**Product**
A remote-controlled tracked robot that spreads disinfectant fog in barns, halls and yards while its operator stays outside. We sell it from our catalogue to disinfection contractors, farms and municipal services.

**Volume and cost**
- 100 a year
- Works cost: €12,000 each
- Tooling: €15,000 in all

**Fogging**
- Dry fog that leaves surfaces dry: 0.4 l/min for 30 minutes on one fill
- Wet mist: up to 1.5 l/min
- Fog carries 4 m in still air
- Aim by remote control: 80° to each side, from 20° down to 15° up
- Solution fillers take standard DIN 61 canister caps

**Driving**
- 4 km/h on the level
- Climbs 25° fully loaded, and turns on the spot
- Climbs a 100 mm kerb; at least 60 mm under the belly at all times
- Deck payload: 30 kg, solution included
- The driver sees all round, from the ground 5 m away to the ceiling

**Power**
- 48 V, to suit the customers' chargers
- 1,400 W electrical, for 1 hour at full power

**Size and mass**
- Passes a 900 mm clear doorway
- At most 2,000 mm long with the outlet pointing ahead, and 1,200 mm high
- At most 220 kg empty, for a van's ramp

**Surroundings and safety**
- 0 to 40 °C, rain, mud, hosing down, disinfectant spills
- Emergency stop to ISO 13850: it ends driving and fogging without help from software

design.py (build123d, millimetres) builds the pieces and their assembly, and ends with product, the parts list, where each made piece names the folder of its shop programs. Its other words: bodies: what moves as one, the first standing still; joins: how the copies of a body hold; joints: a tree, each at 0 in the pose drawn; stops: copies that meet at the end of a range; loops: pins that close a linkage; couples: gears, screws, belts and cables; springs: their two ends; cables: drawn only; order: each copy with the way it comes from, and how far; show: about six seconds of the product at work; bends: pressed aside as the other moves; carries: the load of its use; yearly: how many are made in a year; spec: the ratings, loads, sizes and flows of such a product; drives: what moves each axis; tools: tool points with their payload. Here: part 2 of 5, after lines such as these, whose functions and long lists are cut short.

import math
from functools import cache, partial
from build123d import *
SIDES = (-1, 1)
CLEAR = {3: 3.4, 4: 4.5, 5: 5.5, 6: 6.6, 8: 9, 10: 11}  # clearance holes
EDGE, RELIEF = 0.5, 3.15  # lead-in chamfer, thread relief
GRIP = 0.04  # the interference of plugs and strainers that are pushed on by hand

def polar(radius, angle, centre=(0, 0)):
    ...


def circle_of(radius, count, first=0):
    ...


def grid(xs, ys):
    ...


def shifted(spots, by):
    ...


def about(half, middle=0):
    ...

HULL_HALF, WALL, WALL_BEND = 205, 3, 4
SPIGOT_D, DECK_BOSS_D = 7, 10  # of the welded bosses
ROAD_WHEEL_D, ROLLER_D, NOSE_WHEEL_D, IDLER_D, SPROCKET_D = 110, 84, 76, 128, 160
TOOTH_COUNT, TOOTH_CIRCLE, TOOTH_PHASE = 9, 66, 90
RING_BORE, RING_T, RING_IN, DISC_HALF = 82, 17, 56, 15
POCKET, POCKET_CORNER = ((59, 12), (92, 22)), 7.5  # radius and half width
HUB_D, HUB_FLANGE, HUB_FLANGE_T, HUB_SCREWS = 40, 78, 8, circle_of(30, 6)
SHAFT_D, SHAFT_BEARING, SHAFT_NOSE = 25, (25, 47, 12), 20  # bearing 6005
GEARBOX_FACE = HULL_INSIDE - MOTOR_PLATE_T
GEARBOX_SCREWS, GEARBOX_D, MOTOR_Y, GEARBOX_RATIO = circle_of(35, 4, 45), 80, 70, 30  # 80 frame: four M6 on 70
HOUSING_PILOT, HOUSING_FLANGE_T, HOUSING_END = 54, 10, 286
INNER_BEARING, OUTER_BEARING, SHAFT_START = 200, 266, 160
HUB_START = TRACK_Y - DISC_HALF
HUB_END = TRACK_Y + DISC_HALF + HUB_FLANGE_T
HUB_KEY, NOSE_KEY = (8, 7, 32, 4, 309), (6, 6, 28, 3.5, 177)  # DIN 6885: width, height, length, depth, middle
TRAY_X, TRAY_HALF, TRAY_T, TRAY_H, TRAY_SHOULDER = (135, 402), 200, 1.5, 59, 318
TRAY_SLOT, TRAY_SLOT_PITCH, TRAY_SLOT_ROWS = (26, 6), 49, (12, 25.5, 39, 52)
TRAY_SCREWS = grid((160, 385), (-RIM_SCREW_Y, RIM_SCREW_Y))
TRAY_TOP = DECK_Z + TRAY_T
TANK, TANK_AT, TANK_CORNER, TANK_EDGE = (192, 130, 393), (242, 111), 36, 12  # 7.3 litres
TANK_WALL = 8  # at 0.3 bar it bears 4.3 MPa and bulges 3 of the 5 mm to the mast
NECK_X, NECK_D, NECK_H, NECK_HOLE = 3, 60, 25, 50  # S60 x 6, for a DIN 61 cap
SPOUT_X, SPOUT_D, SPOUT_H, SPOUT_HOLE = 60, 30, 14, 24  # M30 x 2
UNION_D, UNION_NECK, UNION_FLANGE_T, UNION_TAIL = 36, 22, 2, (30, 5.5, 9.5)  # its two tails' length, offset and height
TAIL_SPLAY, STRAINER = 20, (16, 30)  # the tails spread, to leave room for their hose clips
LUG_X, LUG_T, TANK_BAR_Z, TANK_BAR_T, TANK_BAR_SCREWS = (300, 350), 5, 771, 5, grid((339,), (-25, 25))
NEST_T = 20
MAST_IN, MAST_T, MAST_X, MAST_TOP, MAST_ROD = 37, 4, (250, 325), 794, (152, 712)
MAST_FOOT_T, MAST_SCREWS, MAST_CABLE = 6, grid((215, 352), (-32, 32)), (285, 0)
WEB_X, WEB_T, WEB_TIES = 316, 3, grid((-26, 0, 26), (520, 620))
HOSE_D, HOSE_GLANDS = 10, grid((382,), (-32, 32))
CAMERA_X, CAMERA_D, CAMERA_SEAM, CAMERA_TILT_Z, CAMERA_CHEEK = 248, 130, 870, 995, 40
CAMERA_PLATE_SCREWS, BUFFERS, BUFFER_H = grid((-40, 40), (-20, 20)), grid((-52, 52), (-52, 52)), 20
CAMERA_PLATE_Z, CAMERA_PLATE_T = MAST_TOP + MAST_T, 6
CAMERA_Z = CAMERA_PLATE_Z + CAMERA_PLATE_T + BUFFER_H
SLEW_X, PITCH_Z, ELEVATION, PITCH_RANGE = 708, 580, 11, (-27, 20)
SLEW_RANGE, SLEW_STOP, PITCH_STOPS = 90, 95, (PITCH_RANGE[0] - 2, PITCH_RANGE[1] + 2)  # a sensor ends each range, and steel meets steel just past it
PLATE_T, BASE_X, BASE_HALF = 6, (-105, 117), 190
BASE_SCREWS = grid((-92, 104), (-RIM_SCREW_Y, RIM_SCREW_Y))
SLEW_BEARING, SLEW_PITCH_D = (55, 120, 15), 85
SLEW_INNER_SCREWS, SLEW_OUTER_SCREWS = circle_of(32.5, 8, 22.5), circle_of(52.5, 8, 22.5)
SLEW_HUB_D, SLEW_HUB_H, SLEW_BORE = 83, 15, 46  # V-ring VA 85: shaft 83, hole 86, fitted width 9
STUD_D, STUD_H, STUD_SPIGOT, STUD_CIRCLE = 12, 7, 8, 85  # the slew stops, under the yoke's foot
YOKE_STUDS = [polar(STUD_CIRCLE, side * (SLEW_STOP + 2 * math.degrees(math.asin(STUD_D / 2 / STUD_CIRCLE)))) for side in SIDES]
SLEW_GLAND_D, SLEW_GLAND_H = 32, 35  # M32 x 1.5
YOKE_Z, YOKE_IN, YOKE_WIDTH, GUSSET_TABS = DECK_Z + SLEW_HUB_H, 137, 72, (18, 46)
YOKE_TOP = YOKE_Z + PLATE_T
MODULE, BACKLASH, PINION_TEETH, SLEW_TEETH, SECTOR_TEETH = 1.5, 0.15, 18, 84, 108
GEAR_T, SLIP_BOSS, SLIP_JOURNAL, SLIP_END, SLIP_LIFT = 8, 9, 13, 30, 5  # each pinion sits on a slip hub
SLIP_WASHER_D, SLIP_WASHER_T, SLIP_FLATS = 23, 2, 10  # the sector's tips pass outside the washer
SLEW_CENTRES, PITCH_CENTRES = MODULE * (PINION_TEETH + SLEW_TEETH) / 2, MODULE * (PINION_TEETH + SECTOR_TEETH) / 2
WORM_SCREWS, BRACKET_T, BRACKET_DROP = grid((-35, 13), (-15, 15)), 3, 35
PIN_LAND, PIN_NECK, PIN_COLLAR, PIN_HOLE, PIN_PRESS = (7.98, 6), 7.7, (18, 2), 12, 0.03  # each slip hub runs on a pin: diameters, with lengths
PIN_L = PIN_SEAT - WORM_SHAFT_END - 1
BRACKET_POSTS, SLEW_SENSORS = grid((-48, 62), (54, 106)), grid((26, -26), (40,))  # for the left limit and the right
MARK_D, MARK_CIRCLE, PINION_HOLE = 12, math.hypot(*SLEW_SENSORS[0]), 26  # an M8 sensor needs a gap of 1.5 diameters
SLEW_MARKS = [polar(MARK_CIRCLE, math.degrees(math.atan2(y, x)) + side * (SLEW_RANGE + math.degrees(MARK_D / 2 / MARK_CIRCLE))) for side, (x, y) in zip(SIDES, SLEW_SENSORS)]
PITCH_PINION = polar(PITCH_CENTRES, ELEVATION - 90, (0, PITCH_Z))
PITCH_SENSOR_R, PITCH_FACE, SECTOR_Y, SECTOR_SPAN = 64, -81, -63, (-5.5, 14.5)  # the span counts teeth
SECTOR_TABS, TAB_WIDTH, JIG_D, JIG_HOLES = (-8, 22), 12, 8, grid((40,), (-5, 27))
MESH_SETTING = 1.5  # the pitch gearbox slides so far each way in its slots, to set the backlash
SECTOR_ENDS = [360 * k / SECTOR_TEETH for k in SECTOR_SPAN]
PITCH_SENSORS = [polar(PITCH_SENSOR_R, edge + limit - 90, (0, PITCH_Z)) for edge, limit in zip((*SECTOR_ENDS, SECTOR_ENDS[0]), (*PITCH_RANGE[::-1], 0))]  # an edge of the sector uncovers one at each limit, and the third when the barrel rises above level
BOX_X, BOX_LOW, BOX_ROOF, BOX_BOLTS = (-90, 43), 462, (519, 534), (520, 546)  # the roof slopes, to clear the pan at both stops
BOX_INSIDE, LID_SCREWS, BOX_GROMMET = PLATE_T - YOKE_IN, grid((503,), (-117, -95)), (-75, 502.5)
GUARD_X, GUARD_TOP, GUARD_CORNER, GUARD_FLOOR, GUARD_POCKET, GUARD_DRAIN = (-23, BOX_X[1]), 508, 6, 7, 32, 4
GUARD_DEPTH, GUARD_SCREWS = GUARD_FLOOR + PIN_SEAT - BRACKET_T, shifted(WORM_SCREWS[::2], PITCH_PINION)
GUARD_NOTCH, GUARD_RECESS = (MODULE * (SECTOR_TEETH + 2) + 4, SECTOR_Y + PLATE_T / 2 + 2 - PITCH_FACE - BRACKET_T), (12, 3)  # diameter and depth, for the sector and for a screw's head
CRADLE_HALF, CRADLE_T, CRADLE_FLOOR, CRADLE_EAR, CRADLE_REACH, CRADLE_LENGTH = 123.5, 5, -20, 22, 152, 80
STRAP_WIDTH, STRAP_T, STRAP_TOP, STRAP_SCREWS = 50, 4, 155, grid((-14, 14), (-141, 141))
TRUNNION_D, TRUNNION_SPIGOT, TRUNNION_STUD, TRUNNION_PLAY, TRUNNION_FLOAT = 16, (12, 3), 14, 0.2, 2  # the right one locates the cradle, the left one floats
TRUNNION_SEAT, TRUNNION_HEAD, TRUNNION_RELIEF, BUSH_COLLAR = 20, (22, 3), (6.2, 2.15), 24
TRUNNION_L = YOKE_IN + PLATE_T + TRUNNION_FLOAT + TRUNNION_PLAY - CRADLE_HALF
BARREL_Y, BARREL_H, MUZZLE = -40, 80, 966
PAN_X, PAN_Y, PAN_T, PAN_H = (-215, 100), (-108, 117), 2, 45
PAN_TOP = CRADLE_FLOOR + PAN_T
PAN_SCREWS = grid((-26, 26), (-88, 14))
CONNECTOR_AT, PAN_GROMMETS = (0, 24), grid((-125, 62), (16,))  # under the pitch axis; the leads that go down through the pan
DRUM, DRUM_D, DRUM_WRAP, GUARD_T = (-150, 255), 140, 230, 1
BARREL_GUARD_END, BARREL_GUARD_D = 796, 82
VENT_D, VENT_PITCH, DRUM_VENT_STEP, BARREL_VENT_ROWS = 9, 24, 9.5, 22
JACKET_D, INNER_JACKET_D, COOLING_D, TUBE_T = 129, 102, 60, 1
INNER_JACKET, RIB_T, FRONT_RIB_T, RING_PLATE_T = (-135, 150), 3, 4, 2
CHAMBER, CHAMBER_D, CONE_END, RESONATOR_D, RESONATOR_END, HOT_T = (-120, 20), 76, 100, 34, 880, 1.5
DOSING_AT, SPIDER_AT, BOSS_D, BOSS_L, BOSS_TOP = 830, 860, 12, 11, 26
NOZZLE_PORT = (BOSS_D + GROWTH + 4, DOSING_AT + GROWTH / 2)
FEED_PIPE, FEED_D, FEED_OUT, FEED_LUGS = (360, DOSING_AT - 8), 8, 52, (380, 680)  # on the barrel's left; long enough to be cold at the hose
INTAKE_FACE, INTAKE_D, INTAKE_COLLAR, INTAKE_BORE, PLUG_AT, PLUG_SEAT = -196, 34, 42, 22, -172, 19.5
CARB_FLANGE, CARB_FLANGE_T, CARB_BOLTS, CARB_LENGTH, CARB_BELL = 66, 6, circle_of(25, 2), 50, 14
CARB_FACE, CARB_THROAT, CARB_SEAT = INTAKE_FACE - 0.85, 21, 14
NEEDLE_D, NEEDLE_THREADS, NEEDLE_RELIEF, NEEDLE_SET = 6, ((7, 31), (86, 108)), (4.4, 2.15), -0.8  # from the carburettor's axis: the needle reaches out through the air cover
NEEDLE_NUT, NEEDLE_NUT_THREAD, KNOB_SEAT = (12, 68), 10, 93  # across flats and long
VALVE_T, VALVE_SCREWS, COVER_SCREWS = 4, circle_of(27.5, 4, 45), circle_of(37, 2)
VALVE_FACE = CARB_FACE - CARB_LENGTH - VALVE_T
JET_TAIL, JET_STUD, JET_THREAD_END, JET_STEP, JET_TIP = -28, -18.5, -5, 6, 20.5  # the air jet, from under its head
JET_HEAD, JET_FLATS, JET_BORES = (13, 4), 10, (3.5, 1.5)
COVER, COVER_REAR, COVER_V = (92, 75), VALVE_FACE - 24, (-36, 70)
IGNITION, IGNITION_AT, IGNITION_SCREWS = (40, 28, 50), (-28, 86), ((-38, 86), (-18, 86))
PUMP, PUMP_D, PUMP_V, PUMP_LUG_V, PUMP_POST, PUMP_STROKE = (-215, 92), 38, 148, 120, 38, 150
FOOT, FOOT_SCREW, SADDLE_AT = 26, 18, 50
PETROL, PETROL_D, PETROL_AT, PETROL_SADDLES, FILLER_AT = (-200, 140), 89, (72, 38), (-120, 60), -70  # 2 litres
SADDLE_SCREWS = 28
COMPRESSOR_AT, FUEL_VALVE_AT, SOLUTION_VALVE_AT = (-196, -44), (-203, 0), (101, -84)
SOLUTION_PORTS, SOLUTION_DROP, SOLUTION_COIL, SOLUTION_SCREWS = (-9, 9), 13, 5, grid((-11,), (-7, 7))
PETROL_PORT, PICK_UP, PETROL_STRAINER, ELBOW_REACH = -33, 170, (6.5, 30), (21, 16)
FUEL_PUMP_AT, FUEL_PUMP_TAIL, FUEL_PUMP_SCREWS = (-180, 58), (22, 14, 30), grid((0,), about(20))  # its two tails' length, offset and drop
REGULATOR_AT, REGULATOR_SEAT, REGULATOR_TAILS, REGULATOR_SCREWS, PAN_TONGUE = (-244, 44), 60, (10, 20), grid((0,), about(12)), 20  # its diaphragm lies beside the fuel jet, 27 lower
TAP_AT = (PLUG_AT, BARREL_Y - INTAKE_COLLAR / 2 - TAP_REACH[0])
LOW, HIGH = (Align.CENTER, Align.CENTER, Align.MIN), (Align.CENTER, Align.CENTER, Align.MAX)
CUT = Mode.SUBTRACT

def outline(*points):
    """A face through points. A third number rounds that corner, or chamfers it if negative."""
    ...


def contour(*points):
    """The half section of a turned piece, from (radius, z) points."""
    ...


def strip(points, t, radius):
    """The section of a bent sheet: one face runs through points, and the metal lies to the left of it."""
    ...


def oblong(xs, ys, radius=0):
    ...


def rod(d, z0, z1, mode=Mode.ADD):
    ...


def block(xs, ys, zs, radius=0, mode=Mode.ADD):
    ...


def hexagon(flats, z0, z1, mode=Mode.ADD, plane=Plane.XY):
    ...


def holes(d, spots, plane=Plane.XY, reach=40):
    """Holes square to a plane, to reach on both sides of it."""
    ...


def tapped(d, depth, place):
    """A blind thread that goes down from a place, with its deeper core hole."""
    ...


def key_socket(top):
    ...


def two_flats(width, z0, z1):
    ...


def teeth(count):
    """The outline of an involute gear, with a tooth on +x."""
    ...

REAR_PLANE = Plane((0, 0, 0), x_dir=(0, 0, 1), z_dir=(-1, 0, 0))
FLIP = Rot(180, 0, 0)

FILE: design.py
# Drive


def make_sprocket_ring():
    with BuildPart() as ring:
        revolve(contour((RING_BORE / 2, 0, -1), (SPROCKET_D / 2, 0, -1), (SPROCKET_D / 2, RING_T, -1), (RING_BORE / 2, RING_T, -1)), Axis.Z)
        with Locations((0, 0, RING_T)), PolarLocations(TOOTH_CIRCLE, TOOTH_COUNT):
            CounterSinkHole(4.25, 9, counter_sink_angle=90)
    return ring.part


def sprocket_pocket(k):
    """The room for a lug, between two teeth. It opens outward."""
    (floor, narrow), (mouth, wide) = POCKET
    return Rot(0, 0, 360 * (k + 0.5) / TOOTH_COUNT) * outline((floor, -narrow, POCKET_CORNER), (mouth, -wide), (mouth, wide), (floor, narrow, POCKET_CORNER))


def make_sprocket():
    """Its middle rib runs between the two rows of lugs."""
    half = [(SPROCKET_D / 2, RING_IN, -EDGE), (RING_BORE / 2, RING_IN, -EDGE), (RING_BORE / 2, DISC_HALF), (HUB_D / 2, DISC_HALF, -1)]
    with BuildPart() as sprocket:
        revolve(contour(*half, *[(p[0], -p[1], *p[2:]) for p in half[::-1]]), Axis.Z)
        for end, face in ((1, Location()), (-1, FLIP)):
            for k, spot in enumerate(circle_of(TOOTH_CIRCLE, TOOTH_COUNT)):
                extrude(Pos(0, 0, end * DISC_HALF) * sprocket_pocket(k), RING_IN, dir=(0, 0, end), mode=CUT)
                tapped(8, 17, face * Pos(*spot, RING_IN))
        for spot in HUB_SCREWS:
            tapped(6, 15, Pos(*spot, DISC_HALF))
    return sprocket.part


def make_sprocket_hub():
    r, top = HUB_D / 2 - 0.025, DISC_HALF + HUB_FLANGE_T
    with BuildPart() as hub:
        revolve(contour((SHAFT_D / 2, -DISC_HALF, -EDGE), (r, -DISC_HALF, -1), (r, DISC_HALF), (HUB_FLANGE / 2, DISC_HALF, -EDGE), (HUB_FLANGE / 2, top, -EDGE), (SHAFT_D / 2, top, -EDGE)), Axis.Z)
        holes(CLEAR[6], HUB_SCREWS)
        block((0, SHAFT_D / 2 + 3.3), about(HUB_KEY[0] / 2), (-DISC_HALF, top), mode=CUT)
    return hub.part


def make_hub_washer():
    with BuildPart() as washer:
        rod(36, 0, 4)
        holes(CLEAR[8], [(0, 0)])
    return washer.part


def key_seat(key, d):
    return Plane((d / 2 - key[3], 0, key[4]), x_dir=(0, 0, 1), z_dir=(1, 0, 0))


def make_drive_shaft():
    r, nose, collar = SHAFT_D / 2 + 0.005, SHAFT_NOSE / 2 - 0.015, OUTER_BEARING + SHAFT_BEARING[2]
    end = HUB_END - EDGE
    with BuildPart() as shaft:
        revolve(contour((0, SHAFT_START), (nose, SHAFT_START, -1), (nose, GEARBOX_FACE - 1), (r, GEARBOX_FACE - 1, -EDGE), (r, collar), (15, collar, -1), (15, HUB_START, -EDGE), (r - 0.02, HUB_START), (r - 0.02, end, -EDGE), (0, end)), Axis.Z)
        revolve(contour((11.95, INNER_BEARING - 1.3), (r, INNER_BEARING - 1.3), (r, INNER_BEARING), (11.95, INNER_BEARING)), Axis.Z, mode=CUT)  # DIN 471 groove
        tapped(8, 20, Pos(0, 0, end))
        for key, d in ((HUB_KEY, SHAFT_D), (NOSE_KEY, SHAFT_NOSE)):
            with BuildSketch(key_seat(key, d)):
                SlotOverall(key[2], key[0])
            extrude(amount=key[1], mode=CUT)
    return shaft.part


def make_bearing_housing():
    seat, pilot, start, flange = SHAFT_BEARING[1] / 2 - 0.01, HOUSING_PILOT / 2, GEARBOX_FACE - 2, HULL_HALF + HOUSING_FLANGE_T
    inner = INNER_BEARING + SHAFT_BEARING[2]
    with BuildPart() as housing:
        revolve(contour((seat, start, -EDGE), (pilot, start, -EDGE), (pilot, HULL_HALF), (41, HULL_HALF, -EDGE), (41, flange, -EDGE), (29, flange), (29, HOUSING_END, -1), (seat, HOUSING_END, -1), (seat, OUTER_BEARING), (20.5, OUTER_BEARING), (20.5, inner), (seat, inner)), Axis.Z)
        holes(CLEAR[6], GEARBOX_SCREWS, Plane.XY.offset(flange), HOUSING_FLANGE_T)
    return housing.part


MOTOR_AXIS = Plane((0, 0, MOTOR_Y), x_dir=(0, 1, 0), z_dir=(1, 0, 0))
MOTOR_SPAN, BRAKE_END = (72, 196), 232


def make_gearbox_case():
    half = GEARBOX_D / 2
    with BuildPart() as case:
        rod(GEARBOX_D, MOTOR_Y + half, GEARBOX_FACE)
        block(about(half), about(half), about(half, MOTOR_Y), 6)
        with Locations(MOTOR_AXIS):
            rod(70, half, MOTOR_SPAN[0] - 10)
        extrude(MOTOR_AXIS.offset(MOTOR_SPAN[0] - 10) * oblong(about(43), about(43), 8), 10)
        rod(HOUSING_PILOT + 0.1, GEARBOX_FACE - 3, GEARBOX_FACE, CUT)
        rod(40.1, MOTOR_Y - 20, GEARBOX_FACE, CUT)
        rod(60.1, MOTOR_Y + 45, SHAFT_START - 10, CUT)
        with Locations(MOTOR_AXIS):
            rod(20.1, 0, MOTOR_SPAN[0], CUT)
        for spot in GEARBOX_SCREWS:
            with Locations(spot):
                rod(6, GEARBOX_FACE - 14, GEARBOX_FACE, CUT)
    return case.part


def make_gearbox_output():
    with BuildPart() as output:
        rod(40, MOTOR_Y - 19.9, GEARBOX_FACE - 3)
        rod(60, MOTOR_Y + 45.1, SHAFT_START - 10.1)  # the planet carrier
        rod(SHAFT_NOSE, SHAFT_START - 2, GEARBOX_FACE, CUT)
        block((0, SHAFT_NOSE / 2 + 2.8), about(NOSE_KEY[0] / 2), (SHAFT_START - 2, GEARBOX_FACE), mode=CUT)
    return output.part


def make_drive_stator():
    start, end = MOTOR_SPAN
    with BuildPart() as stator:
        extrude(MOTOR_AXIS.offset(start) * outline(*[(x * 43, y * 43, -9) for x, y in ((-1, -1), (1, -1), (1, 1), (-1, 1))]), end - start)
        with Locations(MOTOR_AXIS):
            rod(14.1, start, end, CUT)
            rod(45, start + 15, end - 15, CUT)
    return stator.part


def make_drive_rotor():
    start, end = MOTOR_SPAN
    with BuildPart() as rotor:
        with Locations(MOTOR_AXIS):
            rod(20, 21, start - 0.1)  # the gearbox's input pinion
            rod(14, start - 1, BRAKE_END - 6)
            rod(44, start + 15.1, end - 15.1)
            rod(64, end + 4, end + 10)  # the brake's friction disc
    return rotor.part


def make_drive_brake():
    end = MOTOR_SPAN[1]
    with BuildPart() as brake:
        with Locations(MOTOR_AXIS):
            rod(84, end, BRAKE_END)
            rod(15, end, BRAKE_END - 4, CUT)
            rod(66, end + 3.8, end + 10.2, CUT)
    return brake.part


# Tray, tanks, mast and camera


def make_tray():
    (rear, tail), half, t = TRAY_X, TRAY_HALF, TRAY_T
    with BuildPart() as tray:
        extrude(Plane.YZ.offset(rear + 3 * t) * strip([(-half, TRAY_H), (-half, 0), (half, 0), (half, TRAY_H)], t, t), tail - rear - 3 * t)
        extrude(Plane.XZ * strip([(rear, TRAY_H), (rear, 0), (rear + 10, 0)], t, t), half - 3 * t, both=True)
        block((rear, rear + t), about(half), (3 * t, TRAY_H))
        for ys in ((-half, t - half), (half - t, half)):
            block((rear + t + 0.8, rear + 10), ys, (3 * t, TRAY_H))
        with BuildSketch(Plane.XZ):
            add(outline((TRAY_SHOULDER, TRAY_H), (TRAY_SHOULDER + 14, 26, 10), (tail, 14), (tail, TRAY_H)))
            add(oblong((170, 220), (9, 33), 6))
            with Locations(*grid((275,), (22, 42))):
                SlotOverall(58, 11)
        extrude(amount=half, both=True, mode=CUT)
        with BuildSketch(Plane.YZ.offset(rear)):
            for row, z in enumerate(TRAY_SLOT_ROWS):
                with Locations((0, z)), GridLocations(TRAY_SLOT_PITCH, 0, 8 - row % 2, 1):
                    SlotOverall(*TRAY_SLOT)
        extrude(amount=t, mode=CUT)
        holes(CLEAR[6], TRAY_SCREWS + MAST_SCREWS, reach=2)
        holes(26, [MAST_CABLE, *HOSE_GLANDS], reach=2)
    return tray.part


def make_tank_nest():
    x, y = TANK[0] / 2 + 0.5, TANK[1] / 2 + 0.5
    with BuildPart() as nest:
        block((TRAY_X[0] + 4, TANK_AT[0] + x + 14), about(TRAY_HALF - 4), (0, NEST_T), 3)
        for side in SIDES:
            block(about(x, TANK_AT[0]), about(y, side * TANK_AT[1]), about(40), TANK_CORNER, CUT)
        block((MAST_SCREWS[0][0] - 25, TRAY_X[1]), about(MAST_IN + 13), about(40), 3, CUT)
        holes(20, TRAY_SCREWS[:2])
    return nest.part


def tank_body(wall):
    length, width, height = TANK
    with BuildPart() as body:
        block(about(length / 2 - wall), about(width / 2 - wall), (wall, height - wall), TANK_CORNER - wall)
        fillet(body.edges().filter_by(Plane.XY), TANK_EDGE - wall)
    return body.part


def make_tank():
    outside, inside = tank_body(0), tank_body(TANK_WALL)
    with BuildPart() as tank:
        add(outside)
        add(inside, mode=CUT)
        for x, d in ((NECK_X, NECK_HOLE), (SPOUT_X, SPOUT_HOLE)):
            holes(d, [(x, 0)], Plane.XY.offset(TANK[2]), 2 * TANK_WALL)
    return tank.part


def make_tank_fitting(d, height, hole):
    bore, pilot = hole / 2 - 2, hole / 2 - 0.2
    with BuildPart() as fitting:
        revolve(contour((bore, -TANK_WALL), (pilot, -TANK_WALL, -EDGE), (pilot, 0), (d / 2 + 3, 0), (d / 2 + 3, 1.5), (d / 2, 1.5), (d / 2, height, -1), (bore, height)), Axis.Z)
    return fitting.part


def make_tank_cap():
    with BuildPart() as cap:
        revolve(contour((NECK_D / 2, 2 - NECK_H), (37, 2 - NECK_H), (37, 4, 2), (0, 4), (0, 0), (NECK_D / 2, 0)), Axis.Z)
        with PolarLocations(38, 24):
            rod(5, 5 - NECK_H, 4, CUT)
    return cap.part


def make_union_nut():
    r, top = UNION_D / 2, 2 * UNION_FLANGE_T
    with BuildPart() as nut:
        revolve(contour((SPOUT_D / 2, 2 - SPOUT_H), (r, 2 - SPOUT_H), (r, top, 1), (UNION_NECK / 2 + 0.2, top), (UNION_NECK / 2 + 0.2, UNION_FLANGE_T), (SPOUT_D / 2, UNION_FLANGE_T)), Axis.Z)
        with PolarLocations(r + 0.6, 16):
            rod(3, -3, top, CUT)
    return nut.part


def union_tail(side):
    """The root of a hose tail, with z along it."""
    return Pos(0, side * UNION_TAIL[1], UNION_TAIL[2]) * Rot(0, 0, side * TAIL_SPLAY) * Plane.YZ.location


def make_tank_union():
    """It stands still, with its tails forward, while its nut draws it down."""
    reach, apart, height = UNION_TAIL
    flange, neck = SPOUT_D / 2 - 0.5, UNION_NECK / 2
    with BuildPart() as union:
        revolve(contour((0, 0), (flange, 0), (flange, UNION_FLANGE_T), (neck, UNION_FLANGE_T), (neck, height + 5.5, 1), (0, height + 5.5)), Axis.Z)
        with Locations((0, -apart)):
            rod(8, TANK_WALL + 6 - TANK[2] - SPOUT_H, 0)  # dip tube
        with Locations(*[union_tail(side) for side in SIDES]):  # solution out, pressure in
            rod(8, 0, reach)
            rod(6.5, 0, reach, CUT)
        with Locations(*grid((0,), about(apart))):
            rod(6.4, -TANK[2] - SPOUT_H, height + 3.5, CUT)
    return union.part


def make_tank_strainer():
    """A cage on the foot of the dip tube. The mesh in its windows is not drawn"""
    d, height = STRAINER
    with BuildPart() as cage:
        rod(d, 0, height)
        rod(d - 3, 1.5, height - 8, CUT)
        holes(8 - GRIP, [(0, 0)], Plane.XY.offset(height), 8)
        with Locations((0, 0, 12)), PolarLocations(d / 2, 6):
            Box(6, 4, 18, mode=CUT)
    return cage.part


def make_tank_bar():
    """A claw round each union keeps the tanks upright on a slope."""
    unions, knees = grid((TANK_AT[0] + SPOUT_X,), about(TANK_AT[1])), grid((TANK_BAR_SCREWS[0][0],), about(62))
    with BuildPart() as bar:
        with BuildSketch():
            for a, b in (knees, *zip(unions, knees)):
                SlotCenterPoint(((a[0] + b[0]) / 2, (a[1] + b[1]) / 2), a, 22)
            with Locations(*unions):
                Circle(UNION_D / 2 + 10)
                Circle(UNION_D / 2 + 1, mode=CUT)
            add(oblong((0, unions[0][0] - 12), about(TRAY_HALF)), mode=CUT)
        extrude(amount=TANK_BAR_T)
        holes(CLEAR[5], TANK_BAR_SCREWS)
    return bar.part


def make_mast_lug():
    with BuildPart() as lug:
        extrude(outline((LUG_X[0], -MAST_IN), (LUG_X[1], -MAST_IN, 6), (LUG_X[1], MAST_IN, 6), (LUG_X[0], MAST_IN)), -LUG_T)
        holes(5, TANK_BAR_SCREWS)
    return lug.part


def make_mast_plate():
    (rear, front), foot, prong = MAST_X, TRAY_TOP + MAST_FOOT_T, about(12.5, MAST_ROD[0])
    with BuildPart() as plate:
        with BuildSketch():
            add(outline((rear, foot), (front, foot), (front, MAST_TOP), (prong[0] + 30, MAST_TOP, 20), (prong[0], MAST_TOP - 34, 40), (prong[0], 668, 12), (prong[1], 668, 12), (prong[1], 728, 8), (rear, 728, 8)))
            with Locations(*grid((235,), (753, 779))):
                SlotOverall(126, 13, mode=CUT)
            with Locations(*grid(((rear + front) / 2,), (460, 560, 660))):
                SlotOverall(76, 30, rotation=90, mode=CUT)
        extrude(amount=MAST_T / 2, both=True)
        holes(5.2, [MAST_ROD])
    return plate.part


def make_mast_web():
    """Makes a channel of the two plates, which takes 500 N/mm across the robot at the camera. The two long hoses are tied to it."""
    with BuildPart() as web:
        block(about(MAST_IN), (TRAY_TOP + MAST_FOOT_T, TANK_BAR_Z - LUG_T), (0, WEB_T))
        holes(6, WEB_TIES)
    return web.part


def make_mast_rod():
    with BuildPart() as bar:
        rod(5, *about(MAST_IN + MAST_T))
    return bar.part


def make_mast_foot():
    with BuildPart() as foot:
        block((MAST_SCREWS[0][0] - 14, MAST_SCREWS[-1][0] + 14), about(MAST_IN + MAST_T + 1), (0, MAST_FOOT_T), 6)
        holes(CLEAR[6], MAST_SCREWS)
        holes(26, [MAST_CABLE])
    return foot.part


def make_mast_top():
    with BuildPart() as top:
        block((-66, MAST_X[1] - CAMERA_X), about(MAST_IN + MAST_T), (0, MAST_T), 3)
        holes(4, CAMERA_PLATE_SCREWS)
        holes(26, [(0, 0)])
    return top.part


def make_camera_plate():
    with BuildPart() as plate:
        block(about(64), about(64), (0, CAMERA_PLATE_T), 12)
        holes(CLEAR[4], CAMERA_PLATE_SCREWS)
        holes(6, BUFFERS)
        holes(26, [(0, 0)])
    return plate.part


def make_camera_foot():
    with BuildPart() as foot:
        block(about(62), about(62), (0, 4), 10)
        rod(CAMERA_D - 2, 0, 9)
        rod(112, -15, 0)
        rod(16, -24, 0)  # its socket
        holes(CLEAR[6], BUFFERS)
    return foot.part


def make_camera_base():
    r, top = CAMERA_D / 2, CAMERA_SEAM - CAMERA_Z - 0.7
    with BuildPart() as base:
        revolve(contour((0, 9), (r, 9, 1), (r, top, 1.5), (30.1, top), (30.1, 28), (35.1, 28), (35.1, 20), (0, 20)), Axis.Z)
    return base.part


def make_camera_yoke():
    r, seam = CAMERA_D / 2, CAMERA_SEAM - CAMERA_TILT_Z + 0.7
    root = CAMERA_Z - CAMERA_TILT_Z
    with BuildPart() as yoke:
        revolve(contour((0, root + 20.1), (35, root + 20.1), (35, root + 27.9), (30, root + 27.9), (30, seam), (r, seam, 1.5), (r, seam + 16), (r - 1, seam + 18), (r - 1, r - 1, r - 1), (0, r - 1)), Axis.Z)
        extrude(Plane.YZ * outline((-CAMERA_CHEEK, -r - 1, 32), (CAMERA_CHEEK, -r - 1, 32), (CAMERA_CHEEK, 2 * r), (-CAMERA_CHEEK, 2 * r)), 2 * r, both=True, mode=CUT)
        with Locations(Plane.XZ):
            rod(108, *about(CAMERA_CHEEK), CUT)
            rod(20.1, *about(CAMERA_CHEEK + 10), CUT)
        for side in SIDES:  # each side cover's seam and five screws
            extrude(Plane.XY.offset(-r - 2) * outline(*[polar(radius, side * angle, (0, 0)) + (size,) for radius, angle, size in ((r + 30, 38, 0), (2 * r, 90, 0), (r + 30, 142, 0), (r - 2.5, 142, 0), ((r - 2.5) / math.cos(math.radians(52)), 90, r - 2.6), (r - 2.5, 38, 0))]), 1.2, dir=(0, 0, 1), mode=CUT)
            with Locations(*[Plane((x, side * (math.sqrt((r - 1) ** 2 - x * x - max(z, 0) ** 2) - 6), z), z_dir=(0, side, 0)) for x, z in (*grid(about(35), (-48, 2)), (0, 38))]):
                Cylinder(4, 20, align=LOW, mode=CUT)
    return yoke.part


def make_camera_ball():
    r = CAMERA_D / 2
    with BuildPart() as ball:
        Sphere(r - 0.5, rotation=(90, 0, 0))
        Box(2 * r, 2 * CAMERA_CHEEK - 2, 2 * r, mode=Mode.INTERSECT)
        with Locations(Plane.XZ):
            rod(20, *about(CAMERA_CHEEK + 9.9))
        with Locations(Plane.YZ):
            rod(60, r - 11, r, CUT)  # the window's recess
        with Locations(*[Location((-32, y, 40), (0, -90, 0)) for y in about(29)]):
            Cylinder(3.5, 30, align=LOW, mode=CUT)  # screws of the back shell
    return ball.part


def make_camera_window():
    with BuildPart() as glass:
        with Locations(Plane.YZ):
            rod(59.8, CAMERA_D / 2 - 11, CAMERA_D / 2 - 9)
    return glass.part


# Slew and pitch


def make_slew_base():
    with BuildPart() as base:
        block(BASE_X, about(BASE_HALF), (0, PLATE_T), 8)
        holes(SLEW_HUB_D + 3, [(0, 0)])
        holes(STUD_SPIGOT + 0.2, [(STUD_CIRCLE, 0)])
        holes(PIN_HOLE, [(0, SLEW_CENTRES)])
        holes(5, SLEW_OUTER_SCREWS + BRACKET_POSTS)
        holes(CLEAR[6], BASE_SCREWS)
    return base.part


def make_slew_hub():
    pilot = SLEW_BEARING[0] / 2 - 0.025
    with BuildPart() as hub:
        revolve(contour((SLEW_BORE / 2, -5, -1), (pilot, -5, -EDGE), (pilot, 0), (SLEW_HUB_D / 2, 0, -EDGE), (SLEW_HUB_D / 2, SLEW_HUB_H, -1), (SLEW_BORE / 2, SLEW_HUB_H, -1)), Axis.Z)
        holes(CLEAR[5], SLEW_INNER_SCREWS)
    return hub.part


def make_stop_stud():
    r, spigot = STUD_D / 2, STUD_SPIGOT / 2
    with BuildPart() as stud:
        revolve(contour((0, 0.2 - PLATE_T), (spigot, 0.2 - PLATE_T, -EDGE), (spigot, 0), (r, 0), (r, STUD_H, -EDGE), (0, STUD_H)), Axis.Z)
    return stud.part


def make_slew_gear_blank():
    pilot, tip = SLEW_BEARING[0] / 2 - 0.025, MODULE * (SLEW_TEETH / 2 + 1)
    with BuildPart() as blank:
        revolve(contour((SLEW_BORE / 2, 0, -1), (tip, 0), (tip, GEAR_T), (39, GEAR_T), (39, GEAR_T + 1), (pilot, GEAR_T + 1), (pilot, GEAR_T + 5, -EDGE), (SLEW_BORE / 2, GEAR_T + 5, -1)), Axis.Z)
        holes(CLEAR[5], SLEW_INNER_SCREWS)
        holes(MARK_D, SLEW_MARKS)  # each passes one sensor only, at its limit
    return blank.part


def make_slew_gear():
    blank = make_slew_gear_blank()
    with BuildPart() as gear:
        add(blank)
        extrude(teeth(SLEW_TEETH), 20, both=True, mode=Mode.INTERSECT)
    return gear.part


def make_pinion_blank():
    tip = MODULE * (PINION_TEETH / 2 + 1)
    with BuildPart() as blank:
        revolve(contour((SLIP_JOURNAL / 2, 0, -0.3), (tip, 0), (tip, GEAR_T), (SLIP_JOURNAL / 2, GEAR_T, -0.3)), Axis.Z)
    return blank.part


def make_slip_hub():
    """A disc spring presses the pinion between its boss and a washer on its flats, so that a knock on the barrel does not strip the worm."""
    r, step = SLIP_JOURNAL / 2 - 0.02, SLIP_BOSS + GEAR_T + SLIP_WASHER_T - 0.6
    with BuildPart() as hub:
        revolve(contour((4.01, 0, -0.3), (11, 0, -0.3), (11, SLIP_BOSS), (r, SLIP_BOSS), (r, step), (6, step + EDGE), (6, SLIP_END, -0.7), (4.01, SLIP_END, -0.3)), Axis.Z)
        two_flats(SLIP_FLATS, SLIP_BOSS + GEAR_T - EDGE, SLIP_END)
        for angle in (0, 90):  # set screws: the first bears on the shaft's flat
            with Locations(radial(SLIP_BOSS / 2, angle)):
                rod(5, 0, 12, CUT)
    return hub.part


def make_pinion_pin():
    """The pinion's outer bearing. Its greased land lies in the slip hub's bore, right under the teeth, and keeps their side force off the gearbox's shaft"""
    (land, land_l), (collar, collar_t), spigot, top = PIN_LAND, PIN_COLLAR, PIN_HOLE + PIN_PRESS, PLATE_T - 0.2
    with BuildPart() as pin:
        revolve(contour((0, -PIN_L), (land / 2, -PIN_L, -EDGE), (land / 2, land_l - PIN_L), (PIN_NECK / 2, land_l + EDGE - PIN_L), (PIN_NECK / 2, -collar_t, EDGE),
                        (collar / 2, -collar_t, -0.3), (collar / 2, 0, -0.3), (spigot / 2, 0), (spigot / 2, top, -EDGE), (0, top)), Axis.Z)
    return pin.part


def make_slip_washer():
    with BuildPart() as washer:
        with BuildSketch():
            Circle(SLIP_JOURNAL / 2 + 0.1)
            Rectangle(SLIP_WASHER_D, SLIP_FLATS + 0.2, mode=Mode.INTERSECT)
        rod(SLIP_WASHER_D, 0, SLIP_WASHER_T)
        extrude(amount=SLIP_WASHER_T, mode=CUT)
    return washer.part

def make_pinion():
    blank = make_pinion_blank()
    with BuildPart() as pinion:
        add(blank)
        extrude(teeth(PINION_TEETH), 20, both=True, mode=Mode.INTERSECT)
    return pinion.part


def make_slew_bracket():
    with BuildPart() as bracket:
        block((BRACKET_POSTS[0][0] - 9, BRACKET_POSTS[-1][0] + 9), (SLEW_SENSORS[0][1] - 9, BRACKET_POSTS[-1][1] + 9), (-BRACKET_T, 0), 6)
        holes(CLEAR[5], BRACKET_POSTS)
        holes(CLEAR[4], [(-x, SLEW_CENTRES + y) for x, y in WORM_SCREWS])
        holes(PINION_HOLE, [(0, SLEW_CENTRES)])
        holes(8, SLEW_SENSORS)
    return bracket.part


def make_yoke_foot():
    with BuildPart() as foot:
        with BuildSketch():
            RectangleRounded(YOKE_WIDTH + 8, 2 * (YOKE_IN + 2 * PLATE_T), 6)
            Circle(60)
        extrude(amount=PLATE_T)
        holes(SLEW_GLAND_D + 0.3, [(0, 0)])
        holes(STUD_SPIGOT + 0.2, YOKE_STUDS)
        holes(CLEAR[5], SLEW_INNER_SCREWS)
    return foot.part


def upright(bolts=(), horns=()):
    half = [(YOKE_WIDTH / 2, YOKE_TOP), (YOKE_WIDTH / 2 - 4, 488, 10), (29, 496, 10), (29, PITCH_Z - 18, 10), (9, PITCH_Z + 14, 14)]
    with BuildPart() as plate:
        extrude(outline(*half, *[(-p[0], *p[1:]) for p in half[::-1]]), PLATE_T / 2, both=True)
        if horns:
            extrude(outline(*horns), PLATE_T / 2, both=True)
        holes(TRUNNION_SEAT, [(0, PITCH_Z)])
        for z in GUSSET_TABS:
            block(about(PLATE_T / 2 + 0.15), about(7.15, YOKE_TOP + z), about(5), mode=CUT)
        if bolts:
            holes(CLEAR[6], grid((0,), bolts))
    return plate.part


def make_right_upright():
    return upright(bolts=BOX_BOLTS)


def make_left_upright():
    """The cradle's ear lands on one of its two horns at each pitch stop"""
    horns = []
    for end, elevation in zip((1, -1), PITCH_STOPS):
        ear = polar(CRADLE_EAR - CRADLE_T, 90 + elevation, (0, PITCH_Z))
        root, tip = (polar(end * reach, elevation, ear) for reach in (26, 38))
        horns += [(end * 29, PITCH_Z - 40), (tip[0], tip[1] - 10, 6), tip, root][::end]
    return upright(horns=[*horns[:4], (0, PITCH_Z - 4), *horns[4:]])


def make_gusset():
    with BuildPart() as gusset:
        with BuildSketch():
            add(outline((0, 0), (0, 62), (-10, 62), (-56, 12), (-56, 0)))
            with Locations(*grid((0,), GUSSET_TABS)):
                Rectangle(2 * PLATE_T - 1, 14)
        extrude(amount=PLATE_T / 2, both=True)
    return gusset.part


def trunnion_bush(gap, proud):
    collar, end = CRADLE_HALF + gap - YOKE_IN, PLATE_T + proud
    bore, seat = TRUNNION_D / 2 + 0.04, TRUNNION_SEAT / 2 + 0.035  # pressing closes the bore by 0.05
    with BuildPart() as bush:
        revolve(contour((bore, collar, -0.3), (BUSH_COLLAR / 2, collar, -0.3), (BUSH_COLLAR / 2, 0, -0.3), (seat, 0), (seat, end, -EDGE), (bore, end, -0.3)), Axis.Z)
    return bush.part


def make_trunnion_bush():
    return trunnion_bush(TRUNNION_PLAY, TRUNNION_FLOAT)


def make_floating_bush():
    """Shorter at both ends, for what bending and welding leave of the cradle's and the yoke's widths."""
    return trunnion_bush(TRUNNION_PLAY + TRUNNION_FLOAT, 0)


def make_trunnion():
    """Its spigot fits the cradle's reamed hole, and its nut draws a shoulder of 80 mm2 onto the cradle."""
    r, (head, head_t), (spigot, spigot_l) = TRUNNION_D / 2 - 0.02, TRUNNION_HEAD, TRUNNION_SPIGOT
    core, relief, top = TRUNNION_RELIEF[0] / 2, -spigot_l - TRUNNION_RELIEF[1], TRUNNION_L + head_t
    with BuildPart() as pin:
        revolve(contour((0, -TRUNNION_STUD), (4, -TRUNNION_STUD, -0.8), (4, relief), (core, relief), (core, -spigot_l), (spigot / 2 - 0.015, -spigot_l, -0.3), (spigot / 2 - 0.015, 0),
                        (r, 0, -0.2), (r, TRUNNION_L), (head / 2, TRUNNION_L), (head / 2, top, -EDGE), (0, top)), Axis.Z)
        key_socket(top)
    return pin.part


# The pitch drive's box is welded from a wall, a plate and the wrap between them. At the clutch's 560 N on the teeth it bears under 100 MPa, and the mesh gives under 0.1 mm
BOX_CORNERS = [(BOX_X[1], BOX_LOW), (BOX_X[1], BOX_ROOF[1]), (BOX_X[0], BOX_ROOF[0]), (BOX_X[0], BOX_LOW)]
BOX_SIDE = [BOX_CORNERS[0], *[(*corner, 2 * BRACKET_T) for corner in BOX_CORNERS[1:3]], BOX_CORNERS[3]]


def make_pitch_box():
    with BuildPart() as box:
        extrude(Plane.XZ.offset(-BOX_INSIDE) * strip(BOX_CORNERS, BRACKET_T, BRACKET_T), PITCH_FACE - BOX_INSIDE, dir=(0, 1, 0))
        holes(CLEAR[4], LID_SCREWS, REAR_PLANE.offset(-BOX_X[0]), 5)
    return box.part


def make_box_wall():
    """Its fork goes round the trunnion's bush: that locates the box on the pitch axis, and keeps it from turning on its two screws."""
    fork = BUSH_COLLAR / 2 + 7
    with BuildPart() as wall:
        extrude(outline(*BOX_SIDE[:2], (fork, BOX_BOLTS[1] + 8, 10), (fork, PITCH_Z, 2), (-fork, PITCH_Z, 2), (-fork, BOX_BOLTS[1] + 8, 10), *BOX_SIDE[2:]), PLATE_T / 2, both=True)
        holes(BUSH_COLLAR + 0.3, [(0, PITCH_Z)])
        holes(6, grid((0,), BOX_BOLTS))
    return wall.part


def make_pitch_plate():
    """The gearbox's slots run toward the pitch axis. Its screws are tightened on 0.3 mm of backlash, once the cradle hangs."""
    with BuildPart() as plate:
        extrude(outline(*BOX_SIDE), BRACKET_T / 2, both=True)
        with BuildSketch(), Locations(*shifted(WORM_SCREWS, PITCH_PINION)):
            SlotCenterToCenter(2 * MESH_SETTING, CLEAR[4], rotation=ELEVATION - 90)
        extrude(amount=BRACKET_T, both=True, mode=CUT)
        holes(PINION_HOLE, [PITCH_PINION])
        holes(8, PITCH_SENSORS)
        holes(12, [BOX_GROMMET])
    return plate.part


def make_box_lid():
    """It closes the box from below, and the gap round it drains."""
    rear, front, t = BOX_X[0] + BRACKET_T, BOX_X[1] - BRACKET_T - EDGE, BRACKET_T
    with BuildPart() as lid:
        extrude(Plane.XZ.offset(-BOX_INSIDE - EDGE) * strip([(rear, LID_SCREWS[0][0] + 7), (rear, BOX_LOW), (front, BOX_LOW)], t, t), PITCH_FACE - BOX_INSIDE - 2 * EDGE, dir=(0, 1, 0))
        holes(4, LID_SCREWS, REAR_PLANE.offset(-rear), 5)
    return lid.part


def make_pinion_guard():
    """A cup over pinion, clutch and mesh, which carries the pinion's pin. It sits on the gearbox's two lower screws, and so moves with it. The sector passes through its notch."""
    with BuildPart() as cup:
        block(GUARD_X, (BOX_LOW, GUARD_TOP), (0, GUARD_DEPTH), GUARD_CORNER)
        with Locations(PITCH_PINION):
            rod(GUARD_POCKET, GUARD_FLOOR, GUARD_DEPTH, CUT)
            with Locations(WORM_SCREWS[-1]):
                rod(GUARD_RECESS[0], GUARD_DEPTH - GUARD_RECESS[1], GUARD_DEPTH, CUT)
        with Locations((0, PITCH_Z)):
            rod(GUARD_NOTCH[0], GUARD_DEPTH - GUARD_NOTCH[1], GUARD_DEPTH, CUT)
        holes(PIN_HOLE, [PITCH_PINION])
        holes(CLEAR[4], GUARD_SCREWS, reach=GUARD_DEPTH)
        holes(GUARD_DRAIN, [(PITCH_PINION[0], GUARD_DEPTH / 2)], Plane.XZ.offset(-BOX_LOW), GUARD_POCKET / 2)
    return cup.part


def make_cradle():
    """Its trunnion holes are drilled and reamed with the sector welded in, in a jig that is pinned to the sector."""
    t, low = CRADLE_T, CRADLE_FLOOR - CRADLE_T
    half = [(CRADLE_HALF, low), (CRADLE_HALF, CRADLE_EAR - t), (CRADLE_REACH, CRADLE_EAR - t)]
    with BuildPart() as cradle:
        extrude(Plane.YZ * strip([(-y, z) for y, z in half[::-1]] + half, t, t), CRADLE_LENGTH / 2, both=True)
        holes(TRUNNION_SPIGOT[0], [(0, 0)], Plane.XZ, CRADLE_REACH)
        holes(5, STRAP_SCREWS + PAN_SCREWS)
        holes(28, [CONNECTOR_AT])
        for station in SECTOR_TABS:
            block(about(TAB_WIDTH / 2 + 0.15, station), about(PLATE_T / 2 + 0.15, SECTOR_Y), (low, CRADLE_FLOOR), mode=CUT)
    return cradle.part


def make_strap():
    t = STRAP_T
    half = [(CRADLE_REACH, CRADLE_EAR + t), (CRADLE_HALF, CRADLE_EAR + t), (CRADLE_HALF, STRAP_TOP)]
    with BuildPart() as strap:
        extrude(Plane.YZ * strip(half + [(-y, z) for y, z in half[::-1]], t, t), STRAP_WIDTH / 2, both=True)
        holes(CLEAR[5], STRAP_SCREWS)
    return strap.part


def make_sector_blank():
    """x points down from the pitch axis, y forward. Two tabs stand in the cradle's slots. Two reamed holes locate it for hobbing, and then the jig for the trunnion holes."""
    tip, root, neck, ends = MODULE * (SECTOR_TEETH / 2 + 1), CRADLE_T - CRADLE_FLOOR, PITCH_SENSOR_R - 8, SECTOR_ENDS
    with BuildPart() as blank:
        with BuildSketch():
            with BuildLine():
                CenterArc((0, 0), tip, ends[0], ends[1] - ends[0])
                Polyline(polar(tip, ends[1]), polar(neck, ends[1]), (root, 34), (root, -20), polar(neck, ends[0]), polar(tip, ends[0]))
            make_face()
            with Locations(*grid((root,), SECTOR_TABS)):
                Rectangle(2 * CRADLE_T - 3, TAB_WIDTH)
        extrude(amount=PLATE_T / 2, both=True)
        holes(JIG_D, JIG_HOLES)
    return blank.part


def make_sector():
    blank = make_sector_blank()
    with BuildPart() as sector:
        add(blank)
        extrude(teeth(SECTOR_TEETH), 20, both=True, mode=Mode.INTERSECT)
    return sector.part


# Fogger: its round pieces have z along the barrel and y up
RIB_FOOT = PAN_TOP - BARREL_H
PETROL_FOOT = PAN_TOP - PETROL_AT[1]
ENGINE_SCREWS = grid((DRUM[0] - RIB_T + FOOT_SCREW, SADDLE_AT + FOOT_SCREW), about(SADDLE_SCREWS, BARREL_Y))
PETROL_SCREWS = grid([x + FOOT_SCREW for x in PETROL_SADDLES], about(SADDLE_SCREWS, PETROL_AT[0]))
SERVICE_SCREWS = grid((COMPRESSOR_AT[0],), about(20, COMPRESSOR_AT[1])) + shifted(SOLUTION_SCREWS, SOLUTION_VALVE_AT) + shifted(FUEL_PUMP_SCREWS, FUEL_PUMP_AT)
FUEL_SCREWS = grid(about(7, FUEL_VALVE_AT[0]), (FUEL_VALVE_AT[1],)) + shifted(REGULATOR_SCREWS, REGULATOR_AT)


def make_pan():
    (rear, front), (right, left), top = PAN_X, PAN_Y, CRADLE_FLOOR + PAN_H
    with BuildPart() as pan:
        extrude(Plane.YZ.offset(rear) * strip([(right, top), (right, CRADLE_FLOOR), (left, CRADLE_FLOOR), (left, top)], PAN_T, PAN_T), front - rear)
        extrude(Plane.XZ * outline((rear, top), (rear, top - 26), (rear + 22, top)), left + 1, both=True, mode=CUT)
        extrude(Plane.XZ * outline((front, top), (front, top - 31), (front - 55, top)), left + 1, both=True, mode=CUT)
        extrude(Plane.XZ * oblong(about(13), (-11, top + 10), 5), left + 1, both=True, mode=CUT)  # clears the trunnions' nuts
        block((REGULATOR_AT[0] - PAN_TONGUE, rear + 10), about(PAN_TONGUE, REGULATOR_AT[1]), (CRADLE_FLOOR, PAN_TOP), 6)
        holes(CLEAR[5], PAN_SCREWS + ENGINE_SCREWS + PETROL_SCREWS)
        holes(CLEAR[4], SERVICE_SCREWS + FUEL_SCREWS)
        holes(20, PAN_GROMMETS)
        holes(16.2, [CONNECTOR_AT])
        holes(16, [TAP_AT])
        holes(10, [REGULATOR_AT])
    return pan.part


def rib_foot(floor, half):
    """The bent foot of a rib that stands across the barrel, with holes for its two bosses."""
    extrude(Plane.YZ * strip([(floor, FOOT), (floor, 0), (floor + 10, 0)], RIB_T, WALL_BEND), half, both=True)
    holes(SPIGOT_D + 0.2, grid(about(SADDLE_SCREWS), (FOOT_SCREW,)), Plane.XZ.offset(-floor), 5)


def make_foot_boss():
    with BuildPart() as boss:
        revolve(contour((2.5, -4), (5, -4, -EDGE), (5, 0), (SPIGOT_D / 2, 0), (SPIGOT_D / 2, RIB_T - 0.2, -0.3), (2.5, RIB_T - 0.2)), Axis.Z)
    return boss.part


def make_rear_rib():
    with BuildPart() as rib:
        with BuildSketch():
            Circle(DRUM_D / 2)
            add(oblong(about(40), (RIB_FOOT + 10, 0)))
            add(outline((-48, 0), (14, 0), (14, PUMP_LUG_V + 8, 6), (-12, PUMP_LUG_V + 8, 6), (-12, 98, 4), (-48, 98, 6)))
        extrude(amount=RIB_T)
        rib_foot(RIB_FOOT, 40)
        holes(INTAKE_D + 0.2, [(0, 0)])
        holes(CLEAR[4], IGNITION_SCREWS)
        holes(CLEAR[5], [(0, PUMP_LUG_V)])
    return rib.part


def saddle(d, floor):
    with BuildPart() as rib:
        with BuildSketch():
            add(oblong(about(38), (floor + 10, -0.28 * d)))
        extrude(amount=RIB_T)
        rib_foot(floor, 38)
        holes(d, [(0, 0)])
    return rib.part


def make_engine_saddle():
    return saddle(JACKET_D, RIB_FOOT)


def make_petrol_saddle():
    return saddle(PETROL_D, PETROL_FOOT)


def tube(d, wall, span):
    with BuildPart() as pipe:
        rod(d, *span)
        rod(d - 2 * wall, *span, CUT)
    return pipe.part


def make_chamber():
    return tube(CHAMBER_D, HOT_T, CHAMBER)


def make_inner_jacket():
    return tube(INNER_JACKET_D, TUBE_T, INNER_JACKET)


def make_outer_jacket():
    return tube(JACKET_D, TUBE_T, (DRUM[0], DRUM[1] - FRONT_RIB_T))


def ported_tube(d, wall, span, *ports):
    """A tube with holes in one wall: each has a diameter, a station and an angle from +x."""
    with BuildPart() as pipe:
        rod(d, *span)
        rod(d - 2 * wall, *span, CUT)
        for hole, station, angle in ports:
            with Locations(Plane((0, 0, station), z_dir=(*polar(1, angle), 0))):
                rod(hole, 0, d, CUT)
    return pipe.part


def make_resonator():
    return ported_tube(RESONATOR_D, HOT_T, (CONE_END, RESONATOR_END), (BOSS_D + 0.1, DOSING_AT, 0))


def make_cooling_tube():
    return ported_tube(COOLING_D, TUBE_T, (INNER_JACKET[1], MUZZLE), (*NOZZLE_PORT, 0))


def make_petrol_shell():
    return ported_tube(PETROL_D, TUBE_T, PETROL, (24, FILLER_AT, 90))


CONE_BEND = 3
CONE_MANDREL = [(RESONATOR_D / 2 + 2, 0), (CHAMBER_D / 2 - HOT_T, CONE_END - CHAMBER[1] - 12), (CHAMBER_D / 2 - HOT_T, CONE_END - CHAMBER[1] - HOT_T)]


def make_cone():
    with BuildPart() as cone:
        revolve(Plane.XZ * strip([*CONE_MANDREL[::-1], (RESONATOR_D / 2 - 2 * HOT_T, 0)], HOT_T, CONE_BEND), Axis.Z)
    return cone.part


def disc(outside, bore, t):
    with BuildPart() as ring:
        rod(outside, 0, t)
        if bore:
            holes(bore, [(0, 0)])
    return ring.part


def make_chamber_back():
    return disc(CHAMBER_D, INTAKE_D - 5.8, RIB_T)


def make_jacket_step():
    return disc(INNER_JACKET_D, COOLING_D + 0.2, RING_PLATE_T)


def make_guard_ring():
    """Welded to the guard only: the hot cooling tube grows a millimetre through it."""
    return disc(BARREL_GUARD_D - 2 * GUARD_T - 0.2, COOLING_D + 0.6, RING_PLATE_T)


def make_petrol_front():
    return disc(PETROL_D, 0, RIB_T)


def make_petrol_back():
    with BuildPart() as end:
        rod(PETROL_D, 0, RIB_T)
        holes(BOSS_D + 0.2, [(0, PETROL_PORT)])
    return end.part


def make_front_rib():
    with BuildPart() as rib:
        with BuildSketch():
            Circle(DRUM_D / 2 - GUARD_T)
            Circle(COOLING_D / 2 + 0.1, mode=CUT)
            with PolarLocations(53, 14):
                Circle(8, mode=CUT)  # cooling air comes in here
        extrude(amount=FRONT_RIB_T)
    return rib.part


def make_spider():
    with BuildPart() as spider:
        with BuildSketch():
            Circle(RESONATOR_D / 2 + 3.5)
            with PolarLocations(22, 3, 60):
                Rectangle(16, 5)
            Circle(COOLING_D / 2 - TUBE_T - 0.7, mode=Mode.INTERSECT)  # it slides as the resonator grows
            Circle(RESONATOR_D / 2 + 0.1, mode=CUT)
        extrude(amount=RING_PLATE_T)
    return spider.part


def make_port_boss():
    with BuildPart() as boss:
        rod(BOSS_D, -BOSS_L, 0)
        holes(8, [(0, 0)])
    return boss.part


def vents(span, angles):
    """Staggered rows of holes: each an angle from the top and a station."""
    count = int((span[1] - span[0]) / VENT_PITCH) - 1
    first = (span[0] + span[1] - (count - 0.5) * VENT_PITCH) / 2
    return [(angle, first + (k + row % 2 / 2) * VENT_PITCH) for row, angle in enumerate(angles) for k in range(count)]


DRUM_VENTS = vents(DRUM, [side * DRUM_VENT_STEP * k for side in SIDES for k in range(2, 12)])
BARREL_WRAP = 359
BARREL_VENTS = vents((DRUM[1], BARREL_GUARD_END), [360 * (k + 1) / BARREL_VENT_ROWS - 180 for k in range(BARREL_VENT_ROWS - 1)])


def guard(d, span, wrap, spots):
    with BuildPart() as shell:
        revolve(Rot(0, 0, 90 - wrap / 2) * contour((d / 2 - GUARD_T, span[0]), (d / 2, span[0]), (d / 2, span[1]), (d / 2 - GUARD_T, span[1])), Axis.Z, wrap)
        with Locations(*[Plane((*polar(d / 2, 90 + angle), station), x_dir=(0, 0, 1), z_dir=(*polar(1, 90 + angle), 0)) for angle, station in spots]):
            Cylinder(VENT_D / 2, 6, mode=CUT)
    return shell.part


def make_drum_guard():
    return guard(DRUM_D, DRUM, DRUM_WRAP, DRUM_VENTS)


def make_barrel_guard():
    return guard(BARREL_GUARD_D, (DRUM[1], BARREL_GUARD_END), BARREL_WRAP, BARREL_VENTS)


def make_pump_post():
    with BuildPart() as post:
        with BuildSketch():
            add(outline((-17, 60), (17, 60), (17, PUMP_LUG_V + 8, 6), (-17, PUMP_LUG_V + 8, 6)))
            Circle(DRUM_D / 2, mode=CUT)
            with Locations((0, 94)):
                SlotOverall(26, 12, rotation=90, mode=CUT)
        extrude(amount=RIB_T)
        holes(CLEAR[5], [(0, PUMP_LUG_V)])
    return post.part


def make_feed_pipe():
    return tube(FEED_D, TUBE_T, FEED_PIPE)


def make_pipe_lug():
    """The pipe slides in it as the resonator grows."""
    with BuildPart() as lug:
        with BuildSketch():
            SlotCenterPoint((FEED_OUT / 2, 0), (0, 0), 2 * FEED_D)
            Circle(BARREL_GUARD_D / 2, mode=CUT)
        extrude(amount=RIB_T)
        holes(FEED_D + 0.5, [(FEED_OUT, 0)])
    return lug.part


def radial(station, angle, radius=0):
    """A place on the barrel's axis whose z points out at that angle from +x."""
    return Plane((*polar(radius, angle), station), x_dir=(0, 0, 1), z_dir=(*polar(1, angle), 0)).location


def make_intake():
    flange, rib, back = INTAKE_FACE + CARB_FLANGE_T, DRUM[0] - RIB_T, CHAMBER[0] - RIB_T
    with BuildPart() as intake:
        revolve(contour((INTAKE_BORE / 2, INTAKE_FACE), (CARB_FLANGE / 2, INTAKE_FACE, -EDGE), (CARB_FLANGE / 2, flange, -EDGE), (INTAKE_COLLAR / 2, flange), (INTAKE_COLLAR / 2, rib, -EDGE), (INTAKE_D / 2, rib), (INTAKE_D / 2, back), (INTAKE_D / 2 - 3, back), (INTAKE_D / 2 - 3, CHAMBER[0], -EDGE), (INTAKE_BORE / 2, CHAMBER[0])), Axis.Z)
        holes(6, CARB_BOLTS, Plane.XY.offset(INTAKE_FACE), CARB_FLANGE_T)
        with Locations(radial(PLUG_AT, 90)):
            rod(10, 0, INTAKE_D, CUT)  # spark plug, M10 x 1
            rod(20, PLUG_SEAT, INTAKE_D, CUT)
        with Locations(radial(PLUG_AT, 180), radial(PLUG_AT, 0)):
            rod(8, 0, INTAKE_D, CUT)  # pressure for the tanks, and for the flame switch
    return intake.part


def make_carburettor():
    r, bell = CARB_FLANGE / 2, CARB_BELL - CARB_LENGTH
    with BuildPart() as body:
        revolve(contour((INTAKE_BORE / 2, 0), (r, 0, -EDGE), (r, -CARB_FLANGE_T), (16, -CARB_FLANGE_T), (16, bell), (r, bell), (r, -CARB_LENGTH, -EDGE), (22, -CARB_LENGTH), (22, bell - 3), (11, bell - 3), (7, -CARB_THROAT - 5), (7, 5 - CARB_THROAT)), Axis.Z)
        holes(CLEAR[6], CARB_BOLTS, reach=CARB_FLANGE_T)
        holes(4, VALVE_SCREWS, Plane.XY.offset(-CARB_LENGTH), CARB_BELL)
        for d, angle in ((6, 90), (8, 270)):  # needle and fuel jet
            with Locations(radial(-CARB_THROAT, angle)):
                rod(d, 0, r, CUT)
                rod(16, CARB_SEAT, r, CUT)
    return body.part


def make_carburettor_gasket():
    with BuildPart() as gasket:
        rod(CARB_FLANGE, 0, 1)  # the bolts squeeze it by 15%
        holes(INTAKE_BORE, [(0, 0)])
        holes(CLEAR[6], CARB_BOLTS)
    return gasket.part


def make_needle():
    """Its lower thread runs in the carburettor and its lock nut; the upper one takes the knob."""
    r, core, relief = NEEDLE_D / 2, NEEDLE_RELIEF[0] / 2, NEEDLE_RELIEF[1]
    (start, low), (high, top) = NEEDLE_THREADS
    with BuildPart() as needle:
        revolve(contour((0, -1), (0.5, -1), (1.5, 5), (1.5, start), (r, start, -0.7), (r, top, -0.7), (0, top)), Axis.Z)
        for z in (low, high - relief):
            revolve(contour((core, z), (r, z), (r, z + relief), (core, z + relief)), Axis.Z, mode=CUT)
    return needle.part


def make_needle_nut():
    """So long that a spanner reaches it above the air cover."""
    flats, length = NEEDLE_NUT
    with BuildPart() as nut:
        hexagon(flats, 0, length)
        rod(NEEDLE_D, 0, NEEDLE_NUT_THREAD, CUT)
        rod(CLEAR[NEEDLE_D], NEEDLE_NUT_THREAD, length, CUT)
    return nut.part


def make_valve_plate():
    with BuildPart() as plate:
        with BuildSketch():
            Circle(CARB_FLANGE / 2)
            SlotCenterToCenter(2 * COVER_SCREWS[0][0], 11)
        extrude(amount=VALVE_T)
        holes(7, circle_of(14.5, 8))
        holes(8.4, [(0, 0)])
        holes(CLEAR[4], VALVE_SCREWS)
        holes(4, COVER_SCREWS)
    return plate.part


def make_diaphragm():
    return disc(40, 8.2, 0.5)


def make_valve_support():
    with BuildPart() as support:  # the diaphragm lifts 1 mm
        revolve(contour((4.1, 0), (7, 0), (7, 1), (16, 1), (16, 3, -EDGE), (4.1, 3)), Axis.Z)
    return support.part


def make_air_jet():
    """The bolt of the diaphragm valve. It blows the starting air at 90 m/s across the fuel jet's mouth, which draws the petrol and breaks it into mist."""
    r, top = JET_HEAD[0] / 2, JET_HEAD[1]
    with BuildPart() as jet:
        revolve(contour((0, JET_TAIL), (2.5, JET_TAIL, -0.3), (2.5, JET_STUD), (4, JET_STUD, -0.7), (4, 0), (r, 0), (r, top, -EDGE), (3, top), (1.5, JET_TIP), (0, JET_TIP)), Axis.Z)
        rod(JET_BORES[0], JET_TAIL, JET_STEP, CUT)
        rod(JET_BORES[1], JET_STEP, JET_TIP, CUT)
        two_flats(JET_FLATS, 0, top)
    return jet.part


def make_air_cover():
    (width, depth), wall = COVER, 2.4
    with BuildPart() as cover:
        block(about(width / 2), COVER_V, (0, depth), 14)
        chamfer(cover.edges().group_by(Axis.Z)[0], 5)
        block(about(width / 2 - wall), (COVER_V[0] + wall, COVER_V[1] - wall), (2 * wall, depth), 14 - wall, CUT)
        block(about(12), (COVER_V[0], 0), (VALVE_FACE - COVER_REAR, depth), mode=CUT)  # hoses come up here
        with Locations(*COVER_SCREWS):
            rod(11, wall, VALVE_FACE - COVER_REAR)
        holes(CLEAR[4], COVER_SCREWS)
        with BuildSketch(), Locations((0, 16)), GridLocations(0, 10, 1, 7):
            SlotOverall(50, 4)
        extrude(amount=2 * wall, mode=CUT)
        block(about(8), (-18, 9), (0, 2 * wall))
        block(about(5), (COVER_V[0] - 10, 5), (0, depth), 4.9, CUT)  # the starting air's hose drops out this way
        extrude(Plane.XZ.offset(-COVER_V[1]) * oblong(about(8), (CARB_FACE - CARB_THROAT - COVER_REAR - 8, depth + 10), 7.9), 2 * wall, both=True, mode=CUT)  # for the needle
    return cover.part


def make_filler_neck():
    r = PETROL_D / 2
    with BuildPart() as neck:
        revolve(contour((9, r - 4), (11.95, r - 4, -EDGE), (11.95, r + 10), (10.8, r + 10), (10.8, r + 10 + RELIEF), (12, r + 10 + RELIEF), (12, r + 24, -1), (9, r + 24)), Axis.Z)
    return neck.part




def make_filler_cap():
    with BuildPart() as cap:
        revolve(contour((12, -10), (17, -10), (17, 4, 2), (0, 4), (0, 0), (12, 0)), Axis.Z)
    return cap.part
